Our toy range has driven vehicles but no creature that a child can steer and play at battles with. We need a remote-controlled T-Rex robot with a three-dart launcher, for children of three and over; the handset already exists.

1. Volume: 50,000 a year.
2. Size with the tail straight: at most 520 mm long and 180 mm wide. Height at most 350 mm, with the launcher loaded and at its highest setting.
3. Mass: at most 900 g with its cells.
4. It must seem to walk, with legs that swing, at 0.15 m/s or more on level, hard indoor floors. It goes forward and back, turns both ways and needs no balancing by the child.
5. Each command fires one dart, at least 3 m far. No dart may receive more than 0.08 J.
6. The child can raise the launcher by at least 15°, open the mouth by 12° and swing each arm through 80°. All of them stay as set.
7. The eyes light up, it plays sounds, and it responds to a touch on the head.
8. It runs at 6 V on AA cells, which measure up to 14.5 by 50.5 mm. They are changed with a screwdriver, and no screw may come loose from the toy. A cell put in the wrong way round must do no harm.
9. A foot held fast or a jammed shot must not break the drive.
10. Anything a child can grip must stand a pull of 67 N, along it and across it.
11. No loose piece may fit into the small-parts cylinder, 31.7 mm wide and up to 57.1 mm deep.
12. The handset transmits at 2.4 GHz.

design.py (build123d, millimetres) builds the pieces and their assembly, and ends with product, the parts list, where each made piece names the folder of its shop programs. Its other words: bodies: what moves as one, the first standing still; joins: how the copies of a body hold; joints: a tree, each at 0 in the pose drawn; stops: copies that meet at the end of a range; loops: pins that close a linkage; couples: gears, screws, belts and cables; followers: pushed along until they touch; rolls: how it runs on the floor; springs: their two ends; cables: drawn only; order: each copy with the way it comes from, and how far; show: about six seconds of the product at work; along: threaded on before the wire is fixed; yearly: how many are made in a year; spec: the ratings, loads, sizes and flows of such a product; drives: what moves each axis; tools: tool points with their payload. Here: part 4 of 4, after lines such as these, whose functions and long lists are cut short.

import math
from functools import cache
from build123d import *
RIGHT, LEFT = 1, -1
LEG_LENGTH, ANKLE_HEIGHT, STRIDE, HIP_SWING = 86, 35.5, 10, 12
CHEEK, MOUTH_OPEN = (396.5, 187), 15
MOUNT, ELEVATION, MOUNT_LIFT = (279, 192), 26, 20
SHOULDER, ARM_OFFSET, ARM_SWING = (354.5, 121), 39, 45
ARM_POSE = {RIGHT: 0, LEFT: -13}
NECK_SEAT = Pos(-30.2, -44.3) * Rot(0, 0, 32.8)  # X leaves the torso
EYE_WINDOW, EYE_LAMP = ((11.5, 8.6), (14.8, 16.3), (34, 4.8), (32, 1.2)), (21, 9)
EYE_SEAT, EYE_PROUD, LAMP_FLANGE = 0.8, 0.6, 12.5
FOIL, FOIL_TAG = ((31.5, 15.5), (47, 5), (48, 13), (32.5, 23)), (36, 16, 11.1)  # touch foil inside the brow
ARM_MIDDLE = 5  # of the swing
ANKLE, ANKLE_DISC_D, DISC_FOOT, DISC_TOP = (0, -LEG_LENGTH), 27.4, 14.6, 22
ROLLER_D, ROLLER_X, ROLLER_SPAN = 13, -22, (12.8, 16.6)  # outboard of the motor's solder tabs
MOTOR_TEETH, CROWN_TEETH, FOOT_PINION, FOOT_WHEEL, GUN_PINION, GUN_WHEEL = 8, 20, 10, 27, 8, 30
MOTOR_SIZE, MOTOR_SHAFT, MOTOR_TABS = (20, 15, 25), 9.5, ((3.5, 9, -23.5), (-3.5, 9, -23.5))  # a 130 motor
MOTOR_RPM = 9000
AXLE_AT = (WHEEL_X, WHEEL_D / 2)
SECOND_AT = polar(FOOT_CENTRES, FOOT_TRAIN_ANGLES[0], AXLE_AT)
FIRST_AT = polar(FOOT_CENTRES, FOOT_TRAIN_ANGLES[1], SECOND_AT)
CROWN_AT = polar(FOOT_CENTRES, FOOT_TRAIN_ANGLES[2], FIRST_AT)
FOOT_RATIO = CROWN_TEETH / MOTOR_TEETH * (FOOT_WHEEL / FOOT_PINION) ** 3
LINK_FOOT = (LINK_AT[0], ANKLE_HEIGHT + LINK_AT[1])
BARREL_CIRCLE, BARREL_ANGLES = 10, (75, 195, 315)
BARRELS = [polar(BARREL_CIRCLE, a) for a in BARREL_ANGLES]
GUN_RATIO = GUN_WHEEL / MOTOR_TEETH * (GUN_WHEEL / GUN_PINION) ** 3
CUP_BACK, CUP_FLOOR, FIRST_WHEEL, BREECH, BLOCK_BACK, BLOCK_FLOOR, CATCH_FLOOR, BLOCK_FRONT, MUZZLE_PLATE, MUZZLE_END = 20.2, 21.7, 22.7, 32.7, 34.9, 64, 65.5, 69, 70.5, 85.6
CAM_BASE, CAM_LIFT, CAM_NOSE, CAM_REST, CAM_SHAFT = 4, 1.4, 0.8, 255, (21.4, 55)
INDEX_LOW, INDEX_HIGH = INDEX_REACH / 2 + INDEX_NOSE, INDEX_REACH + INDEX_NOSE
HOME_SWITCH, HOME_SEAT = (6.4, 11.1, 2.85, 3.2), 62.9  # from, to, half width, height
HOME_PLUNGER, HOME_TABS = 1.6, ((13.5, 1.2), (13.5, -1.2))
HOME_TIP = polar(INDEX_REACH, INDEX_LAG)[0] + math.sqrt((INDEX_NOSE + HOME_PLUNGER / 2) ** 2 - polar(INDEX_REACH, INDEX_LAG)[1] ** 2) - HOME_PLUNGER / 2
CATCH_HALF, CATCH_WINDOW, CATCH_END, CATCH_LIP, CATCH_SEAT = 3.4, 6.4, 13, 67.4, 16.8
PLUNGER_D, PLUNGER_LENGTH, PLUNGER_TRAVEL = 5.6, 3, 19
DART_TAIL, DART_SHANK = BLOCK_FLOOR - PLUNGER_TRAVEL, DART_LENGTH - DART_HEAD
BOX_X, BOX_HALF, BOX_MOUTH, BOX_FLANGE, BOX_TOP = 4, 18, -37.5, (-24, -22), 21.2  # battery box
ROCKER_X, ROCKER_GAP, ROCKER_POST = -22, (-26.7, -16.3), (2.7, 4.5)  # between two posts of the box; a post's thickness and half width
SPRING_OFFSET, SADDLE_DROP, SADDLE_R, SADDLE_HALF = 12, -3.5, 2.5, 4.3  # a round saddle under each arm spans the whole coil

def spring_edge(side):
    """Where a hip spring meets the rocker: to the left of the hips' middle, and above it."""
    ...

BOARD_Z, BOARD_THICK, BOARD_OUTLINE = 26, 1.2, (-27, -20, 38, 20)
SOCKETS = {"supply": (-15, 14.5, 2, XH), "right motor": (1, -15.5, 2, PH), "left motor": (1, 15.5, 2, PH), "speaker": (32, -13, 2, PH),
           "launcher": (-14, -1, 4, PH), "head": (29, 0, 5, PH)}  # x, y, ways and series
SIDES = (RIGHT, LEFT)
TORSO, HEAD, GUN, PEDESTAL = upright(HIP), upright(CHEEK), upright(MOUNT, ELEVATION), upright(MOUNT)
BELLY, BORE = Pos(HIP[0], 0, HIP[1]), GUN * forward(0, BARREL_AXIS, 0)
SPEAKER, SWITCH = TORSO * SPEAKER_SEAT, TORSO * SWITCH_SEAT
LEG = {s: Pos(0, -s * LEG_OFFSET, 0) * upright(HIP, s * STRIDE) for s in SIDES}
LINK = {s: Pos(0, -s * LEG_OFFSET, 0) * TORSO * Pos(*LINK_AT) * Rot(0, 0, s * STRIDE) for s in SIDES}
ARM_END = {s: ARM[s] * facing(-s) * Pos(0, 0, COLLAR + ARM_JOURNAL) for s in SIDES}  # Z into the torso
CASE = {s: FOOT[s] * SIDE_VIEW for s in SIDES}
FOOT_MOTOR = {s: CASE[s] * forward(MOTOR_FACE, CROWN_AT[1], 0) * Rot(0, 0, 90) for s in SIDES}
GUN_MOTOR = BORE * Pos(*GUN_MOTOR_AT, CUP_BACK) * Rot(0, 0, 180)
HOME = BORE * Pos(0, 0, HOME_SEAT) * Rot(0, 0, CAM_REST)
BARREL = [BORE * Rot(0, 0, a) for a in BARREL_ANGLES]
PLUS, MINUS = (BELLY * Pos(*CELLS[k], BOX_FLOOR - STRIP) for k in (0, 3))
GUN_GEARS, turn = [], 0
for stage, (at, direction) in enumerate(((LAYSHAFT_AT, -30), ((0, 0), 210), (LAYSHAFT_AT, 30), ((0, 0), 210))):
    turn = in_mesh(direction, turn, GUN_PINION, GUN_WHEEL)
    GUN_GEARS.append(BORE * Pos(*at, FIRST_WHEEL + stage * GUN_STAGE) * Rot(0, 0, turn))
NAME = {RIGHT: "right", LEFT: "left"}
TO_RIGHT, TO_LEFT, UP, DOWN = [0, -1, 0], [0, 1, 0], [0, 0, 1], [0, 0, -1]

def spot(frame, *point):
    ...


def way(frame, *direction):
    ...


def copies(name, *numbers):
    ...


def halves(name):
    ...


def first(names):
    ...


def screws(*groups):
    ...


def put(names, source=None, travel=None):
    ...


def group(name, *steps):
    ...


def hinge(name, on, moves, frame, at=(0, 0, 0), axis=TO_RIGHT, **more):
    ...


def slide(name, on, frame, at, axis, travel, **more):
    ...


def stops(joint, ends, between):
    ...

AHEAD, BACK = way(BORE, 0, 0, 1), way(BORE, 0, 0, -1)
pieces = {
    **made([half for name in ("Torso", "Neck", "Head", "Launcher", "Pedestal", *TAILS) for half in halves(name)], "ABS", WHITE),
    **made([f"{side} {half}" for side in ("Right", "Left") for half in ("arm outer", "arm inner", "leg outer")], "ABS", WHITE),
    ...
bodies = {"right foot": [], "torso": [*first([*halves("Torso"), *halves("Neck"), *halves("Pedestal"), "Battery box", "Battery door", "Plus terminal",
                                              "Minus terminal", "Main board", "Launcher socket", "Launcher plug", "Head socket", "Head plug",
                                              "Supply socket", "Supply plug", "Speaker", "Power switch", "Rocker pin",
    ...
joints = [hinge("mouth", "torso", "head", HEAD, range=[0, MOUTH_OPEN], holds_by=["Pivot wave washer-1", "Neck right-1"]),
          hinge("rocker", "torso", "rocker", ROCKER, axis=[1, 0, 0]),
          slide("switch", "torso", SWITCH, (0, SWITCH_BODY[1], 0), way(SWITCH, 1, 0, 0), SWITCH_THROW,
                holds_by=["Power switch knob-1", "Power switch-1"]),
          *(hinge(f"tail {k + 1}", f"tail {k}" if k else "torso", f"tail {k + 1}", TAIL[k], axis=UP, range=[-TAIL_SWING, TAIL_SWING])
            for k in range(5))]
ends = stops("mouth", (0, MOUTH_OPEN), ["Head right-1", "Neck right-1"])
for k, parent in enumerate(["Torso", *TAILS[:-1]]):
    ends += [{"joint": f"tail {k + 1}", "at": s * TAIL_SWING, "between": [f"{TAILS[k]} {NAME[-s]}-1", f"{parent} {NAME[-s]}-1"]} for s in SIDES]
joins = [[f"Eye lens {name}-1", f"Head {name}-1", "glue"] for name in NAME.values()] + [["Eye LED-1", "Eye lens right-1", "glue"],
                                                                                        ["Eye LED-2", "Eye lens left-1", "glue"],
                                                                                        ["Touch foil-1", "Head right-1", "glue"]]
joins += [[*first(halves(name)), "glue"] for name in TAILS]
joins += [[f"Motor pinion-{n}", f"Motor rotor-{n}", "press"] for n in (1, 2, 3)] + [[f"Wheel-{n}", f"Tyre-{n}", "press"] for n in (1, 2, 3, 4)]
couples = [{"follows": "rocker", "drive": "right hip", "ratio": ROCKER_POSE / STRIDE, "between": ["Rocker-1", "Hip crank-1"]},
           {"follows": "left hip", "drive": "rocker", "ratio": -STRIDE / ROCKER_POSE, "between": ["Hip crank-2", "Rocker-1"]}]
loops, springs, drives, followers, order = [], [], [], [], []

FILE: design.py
# Legs, feet and arms
for n, (s, name) in enumerate(NAME.items(), 1):
    Side, out, inward, pair = name.capitalize(), [0, -s, 0], [0, s, 0], (2 * n - 1, 2 * n)
    swing = [-HIP_SWING - s * STRIDE, HIP_SWING - s * STRIDE]
    reach = [ARM_MIDDLE - ARM_SWING - ARM_POSE[s], ARM_MIDDLE + ARM_SWING - ARM_POSE[s]]
    bodies |= {f"{name} leg": [f"{Side} leg outer-1", f"{Side} leg inner-1", f"Hip crank-{n}", *screws(f"{name} leg", f"{name} crank")],
               f"{name} link": [f"Leg link-{n}"],
               f"{name} foot": [f"{Side} foot cover-1", f"{Side} claws-1", *(f"{p}-{n}" for p in ("Sole", *halves("Gearbox"), "Motor")),
                                *copies("Gear pin", 3 * n - 2, 3 * n - 1, 3 * n), *screws(f"{name} gearbox", f"{name} sole")],
               f"{name} wheels": [f"Axle-{n}", f"Axle gear-{n}", *copies("Wheel", *pair), *copies("Tyre", *pair)],
               f"{name} second gear": [f"Foot gear-{pair[1]}"], f"{name} first gear": [f"Foot gear-{pair[0]}"],
               f"{name} crown gear": [f"Crown gear-{n}"], f"{name} rotor": [f"Motor rotor-{n}", f"Motor pinion-{n}"],
               **{f"roller {k}": [f"Roller-{k}"] for k in pair},
               f"{name} arm": [f"{Side} arm outer-1", f"{Side} arm inner-1", f"Hand-{n}", f"Shoulder washer-{n}", f"Shoulder wave washer-{n}",
                               *screws(f"{name} arm", f"{name} shoulder")]}
    # The feet's drives swing the hips, and the drag of their gears holds the stride
    joints += [hinge(f"{name} hip", *("torso", f"{name} leg")[::-s], LEG[s], axis=inward, range=swing, holds_by="load"),
               hinge(f"{name} ankle", *(f"{name} leg", f"{name} foot")[::-s], LEG[s], (*ANKLE, 0), inward),
               hinge(f"{name} link", "torso", f"{name} link", LINK[s]),
               *(hinge(f"{name} {part}", f"{name} foot", f"{name} {part}", CASE[s], (*at, 0), TO_LEFT)
                 for part, at in (("wheels", AXLE_AT), ("second gear", SECOND_AT), ("first gear", FIRST_AT), ("crown gear", CROWN_AT))),
               hinge(f"{name} rotor", f"{name} foot", f"{name} rotor", FOOT_MOTOR[s], axis=[1, 0, 0]),
               *(hinge(f"roller {k}", f"{name} foot", f"roller {k}", CASE[s], (ROLLER_X, ROLLER_D / 2, end * sum(ROLLER_SPAN) / 2), TO_LEFT)
                 for k, end in zip(pair, SIDES)),
               hinge(f"{name} shoulder", "torso", f"{name} arm", ARM_END[s], range=reach, holds_by=[f"Shoulder wave washer-{n}", f"Torso {name}-1"])]
    ends += stops(f"{name} hip", swing, [f"{Side} leg inner-1", f"Torso {name}-1"]) + stops(f"{name} shoulder", reach,
                                                                                            [f"{Side} arm inner-1", f"Torso {name}-1"])
    loops += [{"between": [f"{name} link", f"{name} foot"], "at": spot(CASE[s], *LINK_FOOT, 0), "axis": TO_RIGHT}]
    train = [("wheels", f"Axle gear-{n}"), ("second gear", f"Foot gear-{pair[1]}"), ("first gear", f"Foot gear-{pair[0]}"),
             ("crown gear", f"Crown gear-{n}"), ("rotor", f"Motor pinion-{n}")]
    ratios = [-FOOT_WHEEL / FOOT_PINION] * 3 + [CROWN_TEETH / MOTOR_TEETH]
    couples += [{"follows": f"{name} {b[0]}", "drive": f"{name} {a[0]}", "ratio": ratio, "between": [b[1], a[1]]}
                for a, b, ratio in zip(train, train[1:], ratios)]
    # 0.9 mN m running and 4 mN m stalled at the motor, through four meshes that pass 70 %
    drives += [{"joint": f"{name} wheels", "by": [f"Motor-{n}", f"Motor rotor-{n}"], "rated": 0.03, "peak": 0.13,
                "speed": round(MOTOR_RPM * 6 / FOOT_RATIO)}]
    springs += [{"copy": f"{Side} hip spring-1", "from": ["torso", spot(BELLY, ROCKER_X, -s * SPRING_OFFSET, BOX_FLANGE[1])],
                 "to": ["rocker", spot(BELLY, ROCKER_X, -s * SPRING_OFFSET, spring_edge(s).Y)]}]
    joins += [[f"Axle-{n}", other, "press"] for other in (f"Axle gear-{n}", *copies("Wheel", *pair))]
    over_link = [[0, 0, 23], [-3, 0, 0], [110 * v for v in way(LINK[s], 0, 1, 0)]]
    order += [group(f"{name} motor", put([f"Motor-{n}", f"Motor rotor-{n}"]), put(f"Motor pinion-{n}", [1, 0, 0], 10)),
              group(f"{name} axle", put(f"Axle-{n}"), put(f"Axle gear-{n}", TO_LEFT, 25)),
              *(group(f"wheel {k}", put(f"Wheel-{k}"), put(f"Tyre-{k}", source, 10)) for k, source in zip(pair, (TO_RIGHT, TO_LEFT))),
              group(f"{name} gearbox", put(f"Gearbox left-{n}"), put(copies("Gear pin", 3 * n - 2, 3 * n - 1, 3 * n), TO_RIGHT, 20),
                    *(put(part, TO_RIGHT, 35)
                      for part in (f"Foot gear-{pair[0]}", f"Crown gear-{n}", f"Foot gear-{pair[1]}", f"@{name} axle", f"@{name} motor",
                                   f"Leg link-{n}", f"Gearbox right-{n}")),
                    put(screws(f"{name} gearbox"), TO_RIGHT, 20),
                    *(put(part, source, 12) for k, source in zip(pair, (TO_RIGHT, TO_LEFT)) for part in (f"@wheel {k}", f"Roller-{k}"))),
              group(f"{name} leg", put(f"Sole-{n}"), put(f"@{name} gearbox", UP, 15), put(f"{Side} claws-1", UP, 30),
                    {"put": [f"{Side} foot cover-1"], "path": over_link}, put(screws(f"{name} sole"), DOWN, 15),
                    put(f"{Side} leg outer-1", out, 30), put(f"{Side} leg inner-1", inward, 30), put(screws(f"{name} leg"), inward, 30)),
              group(f"{name} arm", put(f"{Side} arm outer-1"), put(f"Hand-{n}", inward, 10), put(f"{Side} arm inner-1", inward, 10),
                    put(screws(f"{name} arm"), inward, 15)),
              group(f"{name} side", put(f"Torso {name}-1"), put(f"@{name} leg", out, 30), put(f"Hip crank-{n}", inward, 35),
                    put(screws(f"{name} crank"), inward, 35), put(f"@{name} arm", out, 15),
                    *(put(part, inward, 35) for part in (f"Shoulder wave washer-{n}", f"Shoulder washer-{n}", screws(f"{name} shoulder"))))]

# Launcher
bodies |= {"launcher": [*first([*halves("Launcher"), "Gear cup", "Breech plate", "Barrel block", "Muzzle", "Layshaft", "Home switch"]), "Motor-3",
                        "Pivot wave washer-2", *copies("Catch spring", 1, 2, 3), *copies("Firing spring", 1, 2, 3),
                        *screws("launcher", "cup", "muzzle")],
           "cam": first(["Cam shaft", "Cam gear", "Cam clutch", "Clutch spring", "Firing cam"]), "home switch": ["Home switch plunger-1"],
           "launcher rotor": ["Motor rotor-3", "Motor pinion-3"], **{f"launcher gear {n}": [f"Launcher gear-{n}"] for n in (1, 2, 3)}}
joints += [hinge("launcher", "torso", "launcher", GUN, range=[0, MOUNT_LIFT], holds_by=["Pivot wave washer-2", "Pedestal right-1"]),
           hinge("cam", "launcher", "cam", BORE, (0, 0, CATCH_FLOOR), AHEAD),
           hinge("launcher rotor", "launcher", "launcher rotor", GUN_MOTOR, axis=AHEAD),
           *(hinge(f"launcher gear {n}", "launcher", f"launcher gear {n}", GUN_GEARS[n - 1], axis=AHEAD) for n in (1, 2, 3))]
joints += [slide("home switch", "launcher", HOME, (HOME_SWITCH[0], 0, HOME_SWITCH[3] / 2), way(HOME, -1, 0, 0), 0,
                 range=[round(HOME_TIP - INDEX_HIGH, 2), round(HOME_TIP - INDEX_LOW, 2)])]
followers += [{"joint": "home switch", "between": ["Home switch plunger-1", "Firing cam-1"], "toward": 1}]
ends += stops("launcher", (0, MOUNT_LIFT), ["Launcher right-1", "Pedestal right-1"])
train = [("cam", "Cam gear-1"), *((f"launcher gear {n}", f"Launcher gear-{n}") for n in (3, 2, 1)), ("launcher rotor", "Motor pinion-3")]
couples += [{"follows": b[0], "drive": a[0], "ratio": -GUN_WHEEL / GUN_PINION, "between": [b[1], a[1]]} for a, b in zip(train, train[1:])]
# Lifting a catch takes 0.009 N m. The clutch, pressed with 17 N, jumps at 0.075 N m (0.09 when dry): 40 MPa in the last wheel's teeth
drives += [{"joint": "cam", "by": ["Motor-3", "Motor rotor-3"], "rated": 0.05, "peak": 0.09, "speed": round(MOTOR_RPM * 6 / GUN_RATIO)}]
joins += [["Cam shaft-1", "Cam gear-1", "press"], ["Cam shaft-1", "Cam clutch-1", "press"]]
RELEASE, DART_FLIGHT = [(a - CAM_REST) % 360 for a in BARREL_ANGLES], 60
# A plunger only pushes its dart, which the muzzle guides, and the tip is moulded on the dart, not pushed on
for n, (barrel, release) in enumerate(zip(BARREL, RELEASE), 1):
    bodies |= {f"catch {n}": [f"Catch-{n}"], f"plunger {n}": [f"Plunger-{n}"], f"dart {n}": [f"Dart-{n}", f"Dart tip-{n}"]}
    middle = (CATCH_FLOOR + BLOCK_FRONT) / 2
    joints += [slide(f"catch {n}", "launcher", barrel, (BARREL_CIRCLE, 0, middle), way(barrel, 1, 0, 0), CAM_LIFT),
               slide(f"plunger {n}", "launcher", barrel, (BARREL_CIRCLE, 0, DART_TAIL), AHEAD, PLUNGER_TRAVEL, after={"cam": release},
                     holds_by=[f"Catch-{n}", f"Dart-{n}"]),
               slide(f"dart {n}", f"plunger {n}", barrel, (BARREL_CIRCLE, 0, DART_TAIL), AHEAD, DART_FLIGHT, after={"cam": release}, comes_out=True,
                     holds_by=[f"Catch-{n}", f"Dart-{n}"])]
    followers += [{"joint": f"catch {n}", "between": [f"Catch-{n}", "Firing cam-1"], "toward": -1}]
    ends += stops(f"plunger {n}", (PLUNGER_TRAVEL,), [f"Plunger-{n}", "Barrel block-1"])
    springs += [{"copy": f"Firing spring-{n}", "from": ["launcher", spot(barrel, BARREL_CIRCLE, 0, BLOCK_BACK)],
                 "to": [f"plunger {n}", spot(barrel, BARREL_CIRCLE, 0, DART_TAIL - PLUNGER_LENGTH)]},
                {"copy": f"Catch spring-{n}", "from": ["launcher", spot(barrel, CATCH_SEAT, 0, middle)],
                 "to": [f"catch {n}", spot(barrel, CATCH_END, 0, middle)]}]
    joins += [[f"Dart tip-{n}", f"Dart-{n}", "overmould"]]
    order += [group(f"dart {n}", put(f"Dart-{n}"), put(f"Dart tip-{n}", AHEAD, 12))]
order += [group("launcher motor", put(["Motor-3", "Motor rotor-3"]), put("Motor pinion-3", AHEAD, 12)),
          group("cam shaft", put("Cam shaft-1"), put("Cam gear-1", BACK, 20)),
          group("launcher gears", put("Gear cup-1"), *(put(part, AHEAD, 20)
                                                       for part in ("Layshaft-1", *copies("Launcher gear", 1, 2, 3), "@cam shaft")),
                put("Breech plate-1", AHEAD, 50)),
          group("firing unit", put("Barrel block-1"), put(copies("Plunger", 1, 2, 3), BACK, 20), put(copies("Firing spring", 1, 2, 3), BACK, 20),
                put("@launcher gears", BACK, 50), put(screws("cup"), BACK, 25), put("@launcher motor", BACK, 15), put("Clutch spring-1", AHEAD, 45),
                *(put(part, AHEAD, 15) for part in (["Home switch-1", "Home switch plunger-1"], "Firing cam-1", "Cam clutch-1", copies("Catch", 1, 2, 3),
                                                    copies("Catch spring", 1, 2, 3), "Muzzle-1")), put(screws("muzzle"), AHEAD, 25)),
          group("pedestal", put("Pedestal left-1"), put("Pedestal right-1", TO_RIGHT, 10)),
          group("launcher", put("Launcher left-1"), *(put(part, TO_RIGHT, 35)
                                                      for part in ("@firing unit", "@pedestal", "Pivot wave washer-2", "Launcher right-1",
                                                                   screws("launcher"))))]

# Head and tail
order += [*(group(f"skull {name}", put(f"Head {name}-1"), put(f"Eye lens {name}-1", [0, -s, 0], 15),
                  put([f"Eye LED-{n}", *(["Touch foil-1"] if s == RIGHT else [])], [0, s, 0], 25)) for n, (s, name) in enumerate(NAME.items(), 1)),
          group("neck", put("Neck left-1"), put("Neck right-1", TO_RIGHT, 10), put(screws("neck"), TO_RIGHT, 25)),
          group("head", put("@skull left"), *(put(part, TO_RIGHT, 35)
                                              for part in ("Crest-1", "@neck", "Pivot wave washer-1", "@skull right", screws("head"))))]
for k in (5, 4, 3, 2, 1):
    behind = [f"@tail {k + 1}"] if k < 5 else []
    order += [group(f"tail {k}", put(f"Tail {k} left-1"), *(put(part, TO_RIGHT, 30) for part in (*behind, f"Tail {k} right-1", screws(f"tail {k}"))))]

# Supply, board and final assembly
SOCKET_COPIES, PLUG_COPIES = ([*copies(part.capitalize(), 1, 2, 3), *first(f"{name} {part}" for name in ("Supply", "Launcher", "Head"))]
                              for part in ("socket", "plug"))
CONTACTS = [*copies("Bridge contact", 1, 2, 3), "Minus terminal-1"]  # each carries a cell's spring, soldered on by its end coil
# The inserts are set hot, and a plug holds by its contacts and a small barb
joins += [[part, "Battery box-1", "press"] for part in (*copies("Door insert", 1, 2), "Rocker pin-1")]
joins += [[f"Cell spring-{n}", contact, "solder"] for n, contact in enumerate(CONTACTS, 1)]
joins += [[part, "Battery box-1", "glue"]
          for part in ("Bridge contact-2", "Plus terminal-1", "Minus terminal-1")] + [[part, "Battery door-1", "glue"]
                                                                                      for part in copies("Bridge contact", 1, 3)]
joins += [[socket, "Main board-1", "solder"] for socket in SOCKET_COPIES] + [[plug, socket, "press"]
                                                                             for plug, socket in zip(PLUG_COPIES, SOCKET_COPIES)]
order += [group("board", put("Main board-1"), put(SOCKET_COPIES, UP, 10)),
          *(group(f"contact {n}", put(contact), put(f"Cell spring-{n}", UP if n % 2 else DOWN, 10)) for n, contact in enumerate(CONTACTS, 1)),
          group("battery box", put("Battery box-1"), *(put(part, DOWN, 65) for part in ("Plus terminal-1", "@contact 2", "@contact 4")),
                put(copies("Door insert", 1, 2), DOWN, 10), put(["Right hip spring-1", "Left hip spring-1"], UP, 20), put("Rocker-1", UP, 35),
                put("Rocker pin-1", [-1, 0, 0], 20), put("@board", UP, 10), put(screws("board"), UP, 15), put("Supply plug-1", UP, 10)),
          group("door", put("Battery door-1"), *(put(part, UP, 10) for part in ("@contact 1", "@contact 3", copies("Door screw retainer", 1, 2)))),
          put("@left side"), *(put(part, TO_RIGHT, 45)
                               for part in ("@battery box", ["Power switch-1", "Power switch knob-1"], "Speaker-1", "@head", "@launcher", "@tail 1")),
          # each harness comes with its unit and is plugged in the open torso, the right leg's just before that side closes
          *({"put": [plug], "path": [[0, 0, 5.2], [0, -55, 0]]} for plug in ("Plug-2", "Launcher plug-1", "Head plug-1", "Plug-3", "Plug-1")),
          put("@right side", TO_RIGHT, 45), put(screws("torso"), TO_RIGHT, 45),
          put(copies("Cell", 1, 2, 3, 4), DOWN, 60), put("@door", DOWN, 15), put(copies("Door screw", 1, 2), DOWN, 12),
          *({**put(f"@dart {n}", AHEAD, 50), "aside": {f"Catch-{n}": way(barrel, 1, 0, 0)}} for n, barrel in enumerate(BARREL, 1))]

SUPPLY_D, LEAD_D, SIGNAL_D = 1.2, 0.9, 0.7  # over the insulation


def wire(colour, d, *runs):
    """A lead through runs of (body, frame, point, point, ...). It leaves and arrives along its first and last step."""
    owners = [body for body, _, *points in runs for _ in points]
    points = [Vector(*spot(frame, *point)) for _, frame, *points in runs for point in points]
    steps = [(b - a).normalized() for a, b in zip(points, points[1:])]
    headings = [steps[0], steps[0], *((a + b).normalized() for a, b in zip(steps[1:], steps[2:-1])), steps[-1], steps[-1]]
    return {"d": d, "finish": f"{colour} plastic", "through": [[body, [round(v, 2) for v in p], [round(v, 3) for v in h]]
                                                               for body, p, h in zip(owners, points, headings)]}


def out_of(socket, pin):
    """The first two points of a lead that leaves its plug."""
    x, y, ways, (pitch, *_, top) = SOCKETS[socket]
    return [(x + pitch * (pin - (ways - 1) / 2), y - 0.55, BOARD_Z + BOARD_THICK + top + rise) for rise in (0, 0.5)]


# Rails: VBAT, 6 V from four AA cells by 24 AWG leads through the slide switch, a 3 A plug, a 1.6 A resettable fuse and a series diode;
# 1.2 A running, 2.9 A at most while the motors start. A 7 V suppressor on it takes what the motors generate when the toy is pushed.
# 3.3 V from an AP63203 step-down converter (2 A), 0.4 A: 0.15 W of loss. Shoulders in the battery box keep a reversed cell out of the circuit.
# Foot motors, 0.35 A running and 1.2 A stalled: a bridge each of a DRV8833, which drives and brakes, limits at 1.25 A, and feeds a pair of
# 28 AWG leads through hip and leg by a 0.5 A resettable fuse. The controller reads each bridge's shunt: the rise at a hip's stop ends a step,
# and over 0.5 A for half a second it cuts that motor.
# Launcher motor, 0.15 A running and 0.3 A with its clutch jumping: a DRV8838, which brakes it, by a 0.5 A resettable fuse and a pair through the pedestal.
# Home switch, 0.3 mA: an input, by a 30 AWG pair beside it. It closes after every shot, with all catches down, so no shot is timed or counted.
# Speaker, 0.3 A: the PAM8302 amplifier on 3.3 V. Eye LEDs, 12 mA each, and the touch foil: five 30 AWG leads through the neck.
# The 2.4 GHz receiver and its aerial are on the board; the slide switch cuts everything. The handset is left out
cables = [
    wire("red", SUPPLY_D, ("torso", PLUS, (0, 7, 4), (-2, 7, 4)),
         ("torso", BELLY, (-4, 16.5, 23), (-10, 17.5, 24), (-19, 14.5, 23.2), (-29.2, 9.5, 15), (-29.8, 8, 4.5), (-32, 6.5, -5), (-37.5, 1.5, -9.6)),
         ("torso", SWITCH, (0, 12, 0), (0, 10.7, 0))),
    wire("red", SUPPLY_D, ("torso", SWITCH, (3, 10.7, 0), (3, 12, 0)),
         ("torso", BELLY, (-35.8, 2.3, -11.9), (-31, 9, -5), (-29.6, 11, 4.5), (-29.3, 13, 15), (-29.3, 13, 26), (-27, 12.5, 33),
          (-22, 12.5, 37), (-19, 13.3, 41)), ("torso", BELLY, *out_of("supply", 0)[::-1])),
    wire("black", SUPPLY_D, ("torso", MINUS, (0, 5.4, 4), (-2, 5.4, 4)),
         ("torso", BELLY, (-16, 10.5, 23.6), (-25, 9.5, 24), (-29.3, 9.5, 28.5), (-25, 9.5, 35), (-18, 11, 42)),
         ("torso", BELLY, *out_of("supply", 1)[::-1])),
]
for pin, (colour, lane) in enumerate((("red", -0.6), ("black", 0.6))):
    for s, name in NAME.items():
        x, y, _ = out_of(f"{name} motor", pin)[0]
        cables += [wire(colour, LEAD_D, ("torso", BELLY, *out_of(f"{name} motor", pin), (x + 4.5, (y - s * 21.6) / 2 + s * 0.3, 40.7),
                                         (x + 9, -s * 21.4, 35.8), (x + 7.5, -s * 21.6, 24), (lane, -s * 19.2, 9), (lane, -s * 19.2, 4.5),
                                         (lane, -s * 23.5, 0)),
                        (f"{name} leg", LEG[s], (lane, 0, -s * 24), (lane, 0, -s * 15), (1 + lane, -1.5, -s * 7), (3 + lane, -9, -s * 2),
                         (6 + lane, -30, 0), (5 + lane, -44, 3), (-2 + lane, -62, 10)),
                        (f"{name} foot", CASE[s], (lane - 8.5, 41, 10.8), (lane - 9, 30, 10.8), (-15, 22.8 - 3 * pin, 10.8),
                         (-22.5 + pin, 20 - 4.5 * pin, 10.4), (-25.2 - 0.3 * pin, 19.6 - 6.4 * pin, 9.9), (-26.2, 19.5 - 7 * pin, 9.7)))]
    cables += [wire(colour, LEAD_D, ("torso", BELLY, *out_of("launcher", pin)),
                    ("torso", PEDESTAL, (18, -27, -lane), (18, -19, -lane), (13, -9.5, -lane), (8, -1, -lane), (2.5, 9.5, -lane)),
                    ("launcher", GUN, (2.5, 11, -3 * lane), (-1.8, 14, -5.5 * lane)),
                    ("launcher", GUN_MOTOR, *((MOTOR_TABS[pin][0], y, MOTOR_TABS[pin][2]) for y in (10.3, 9.6)))),
               wire(colour, LEAD_D, ("torso", BELLY, *out_of("speaker", pin), (36 + 1.3 * pin, -13 + 1.3 * pin, 40.8),
                                     (41.3 + 0.8 * pin, -13 + 1.8 * pin, 35.5), (42 - 2 * pin, -13, 20), (47 - 9 * pin, -7, 3 - 3 * pin)),
                    ("torso", SPEAKER, *((-9.8 * math.copysign(1, lane), y, 0) for y in (7, 4.5))))]
for pin, (x, y) in enumerate(HOME_TABS, 2):
    lane = 0.4 * y / abs(y)
    cables += [wire("green", SIGNAL_D, ("torso", BELLY, *out_of("launcher", pin)),
                    ("torso", PEDESTAL, *((a - lane, b, 1.5) for a, b in ((18, -27), (18, -19), (13, -9.5), (8, -1), (4, 7)))),
                    ("launcher", GUN, (7.5 - lane, 11, 4.3), (10.5, 9.3 - lane, 9.3), (16, 6.3 - lane, 10.6), (26, 5.5 - lane, 10.6),
                     (42, 4.5 - lane, 7)), ("launcher", HOME, (x, y, -8), (x, y, -1.5), (x, y, HOME_SWITCH[3] / 2 - 0.15)))]
for pin, colour in enumerate(("blue", "white", "yellow", "white", "blue")):
    lane, side = 0.95 * (2 - pin), RIGHT if pin < 2 else LEFT
    lead = 1.25 if colour == "blue" else -1.25
    to_foil = [(15, 14, 1), (24, 15, 4.5), (FOIL_TAG[0] - 1.5, FOIL_TAG[1] - 0.5, FOIL_TAG[2] - 1.5), FOIL_TAG]
    to_lamp = [(15.5 + lead, 10 + lead, lane * 1.3), (EYE_LAMP[0] + lead, EYE_LAMP[1], side * 7.8),
               (EYE_LAMP[0] + lead, EYE_LAMP[1], side * (LAMP_FLANGE - 4))]
    cables += [wire(colour, SIGNAL_D, ("torso", BELLY, *out_of("head", pin), (32.4 + 1.15 * pin, -lane, 43 - 0.75 * pin),
                                       (40 + 0.35 * pin, -lane, 36), (39.8, -lane, 26), (40.3, -lane, 17.5), (45.3, -lane, 13.6)),
                    ("torso", HEAD * NECK_SEAT, (-11, 0, lane), (2, 0, lane)),
                    ("torso", HEAD, (-10, -27, lane), (2, -12, lane), (6.6, -0.5, lane), (9.5, 7.3, lane)),
                    ("head", HEAD, *(to_foil if colour == "yellow" else to_lamp)))]


def wag(angle):
    return {f"tail {k + 1}": angle for k in range(5)}


def shot(n):
    """The cam lifts one catch, and runs on to its next rest."""
    return [{"move": {"cam": RELEASE[n - 1]}, "seconds": 0.22}, {"move": {f"plunger {n}": PLUNGER_TRAVEL, f"dart {n}": DART_FLIGHT}, "seconds": 0.2},
            {"move": {"cam": RELEASE[n - 1] + 180 / len(BARRELS)}, "seconds": 0.22}]


STEP = round(4 * LEG_LENGTH * math.sin(math.radians(STRIDE)))  # one foot rolls so far past the other

product = {
    "name": "Remote-controlled T-Rex robot with dart launcher", "yearly": 50000,
    "pieces": pieces, "bodies": bodies, "joins": joins, "joints": joints, "stops": ends, "loops": loops, "couples": couples, "followers": followers,
    "springs": springs, "drives": drives,
    "tools": [{"on": "Muzzle-1", "at": spot(BORE, 0, 0, MUZZLE_END), "payload_kg": 0.004}],  # three darts
    "rolls": {"along": [1, 0, 0], "wheels": [["right wheels", "Tyre-1", "Tyre-2"], ["left wheels", "Tyre-3", "Tyre-4"],
                                             *([f"roller {k}", f"Roller-{k}"] for k in (1, 2, 3, 4))]},
    "cables": cables, "order": order,
    "show": [{"light": True, "seconds": 0.3},
             {"move": {"roll": STEP / 2, "right hip": -2 * STRIDE, **wag(10), "mouth": MOUTH_OPEN, "right shoulder": 35, "left shoulder": -20},
              "seconds": 1.2},
             {"move": {"roll": 2 * STEP, "right hip": 0, **wag(-10), "mouth": 0, "right shoulder": -20, "left shoulder": 45}, "seconds": 1.2},
             {"move": {"roll": 3 * STEP, **wag(0), "launcher": 15, "right shoulder": 0, "left shoulder": 0}, "seconds": 1}, *shot(3), *shot(1), *shot(2)],
    "spec": {"size": [470, 160, None], "grams": 825, "volts": 6},
}
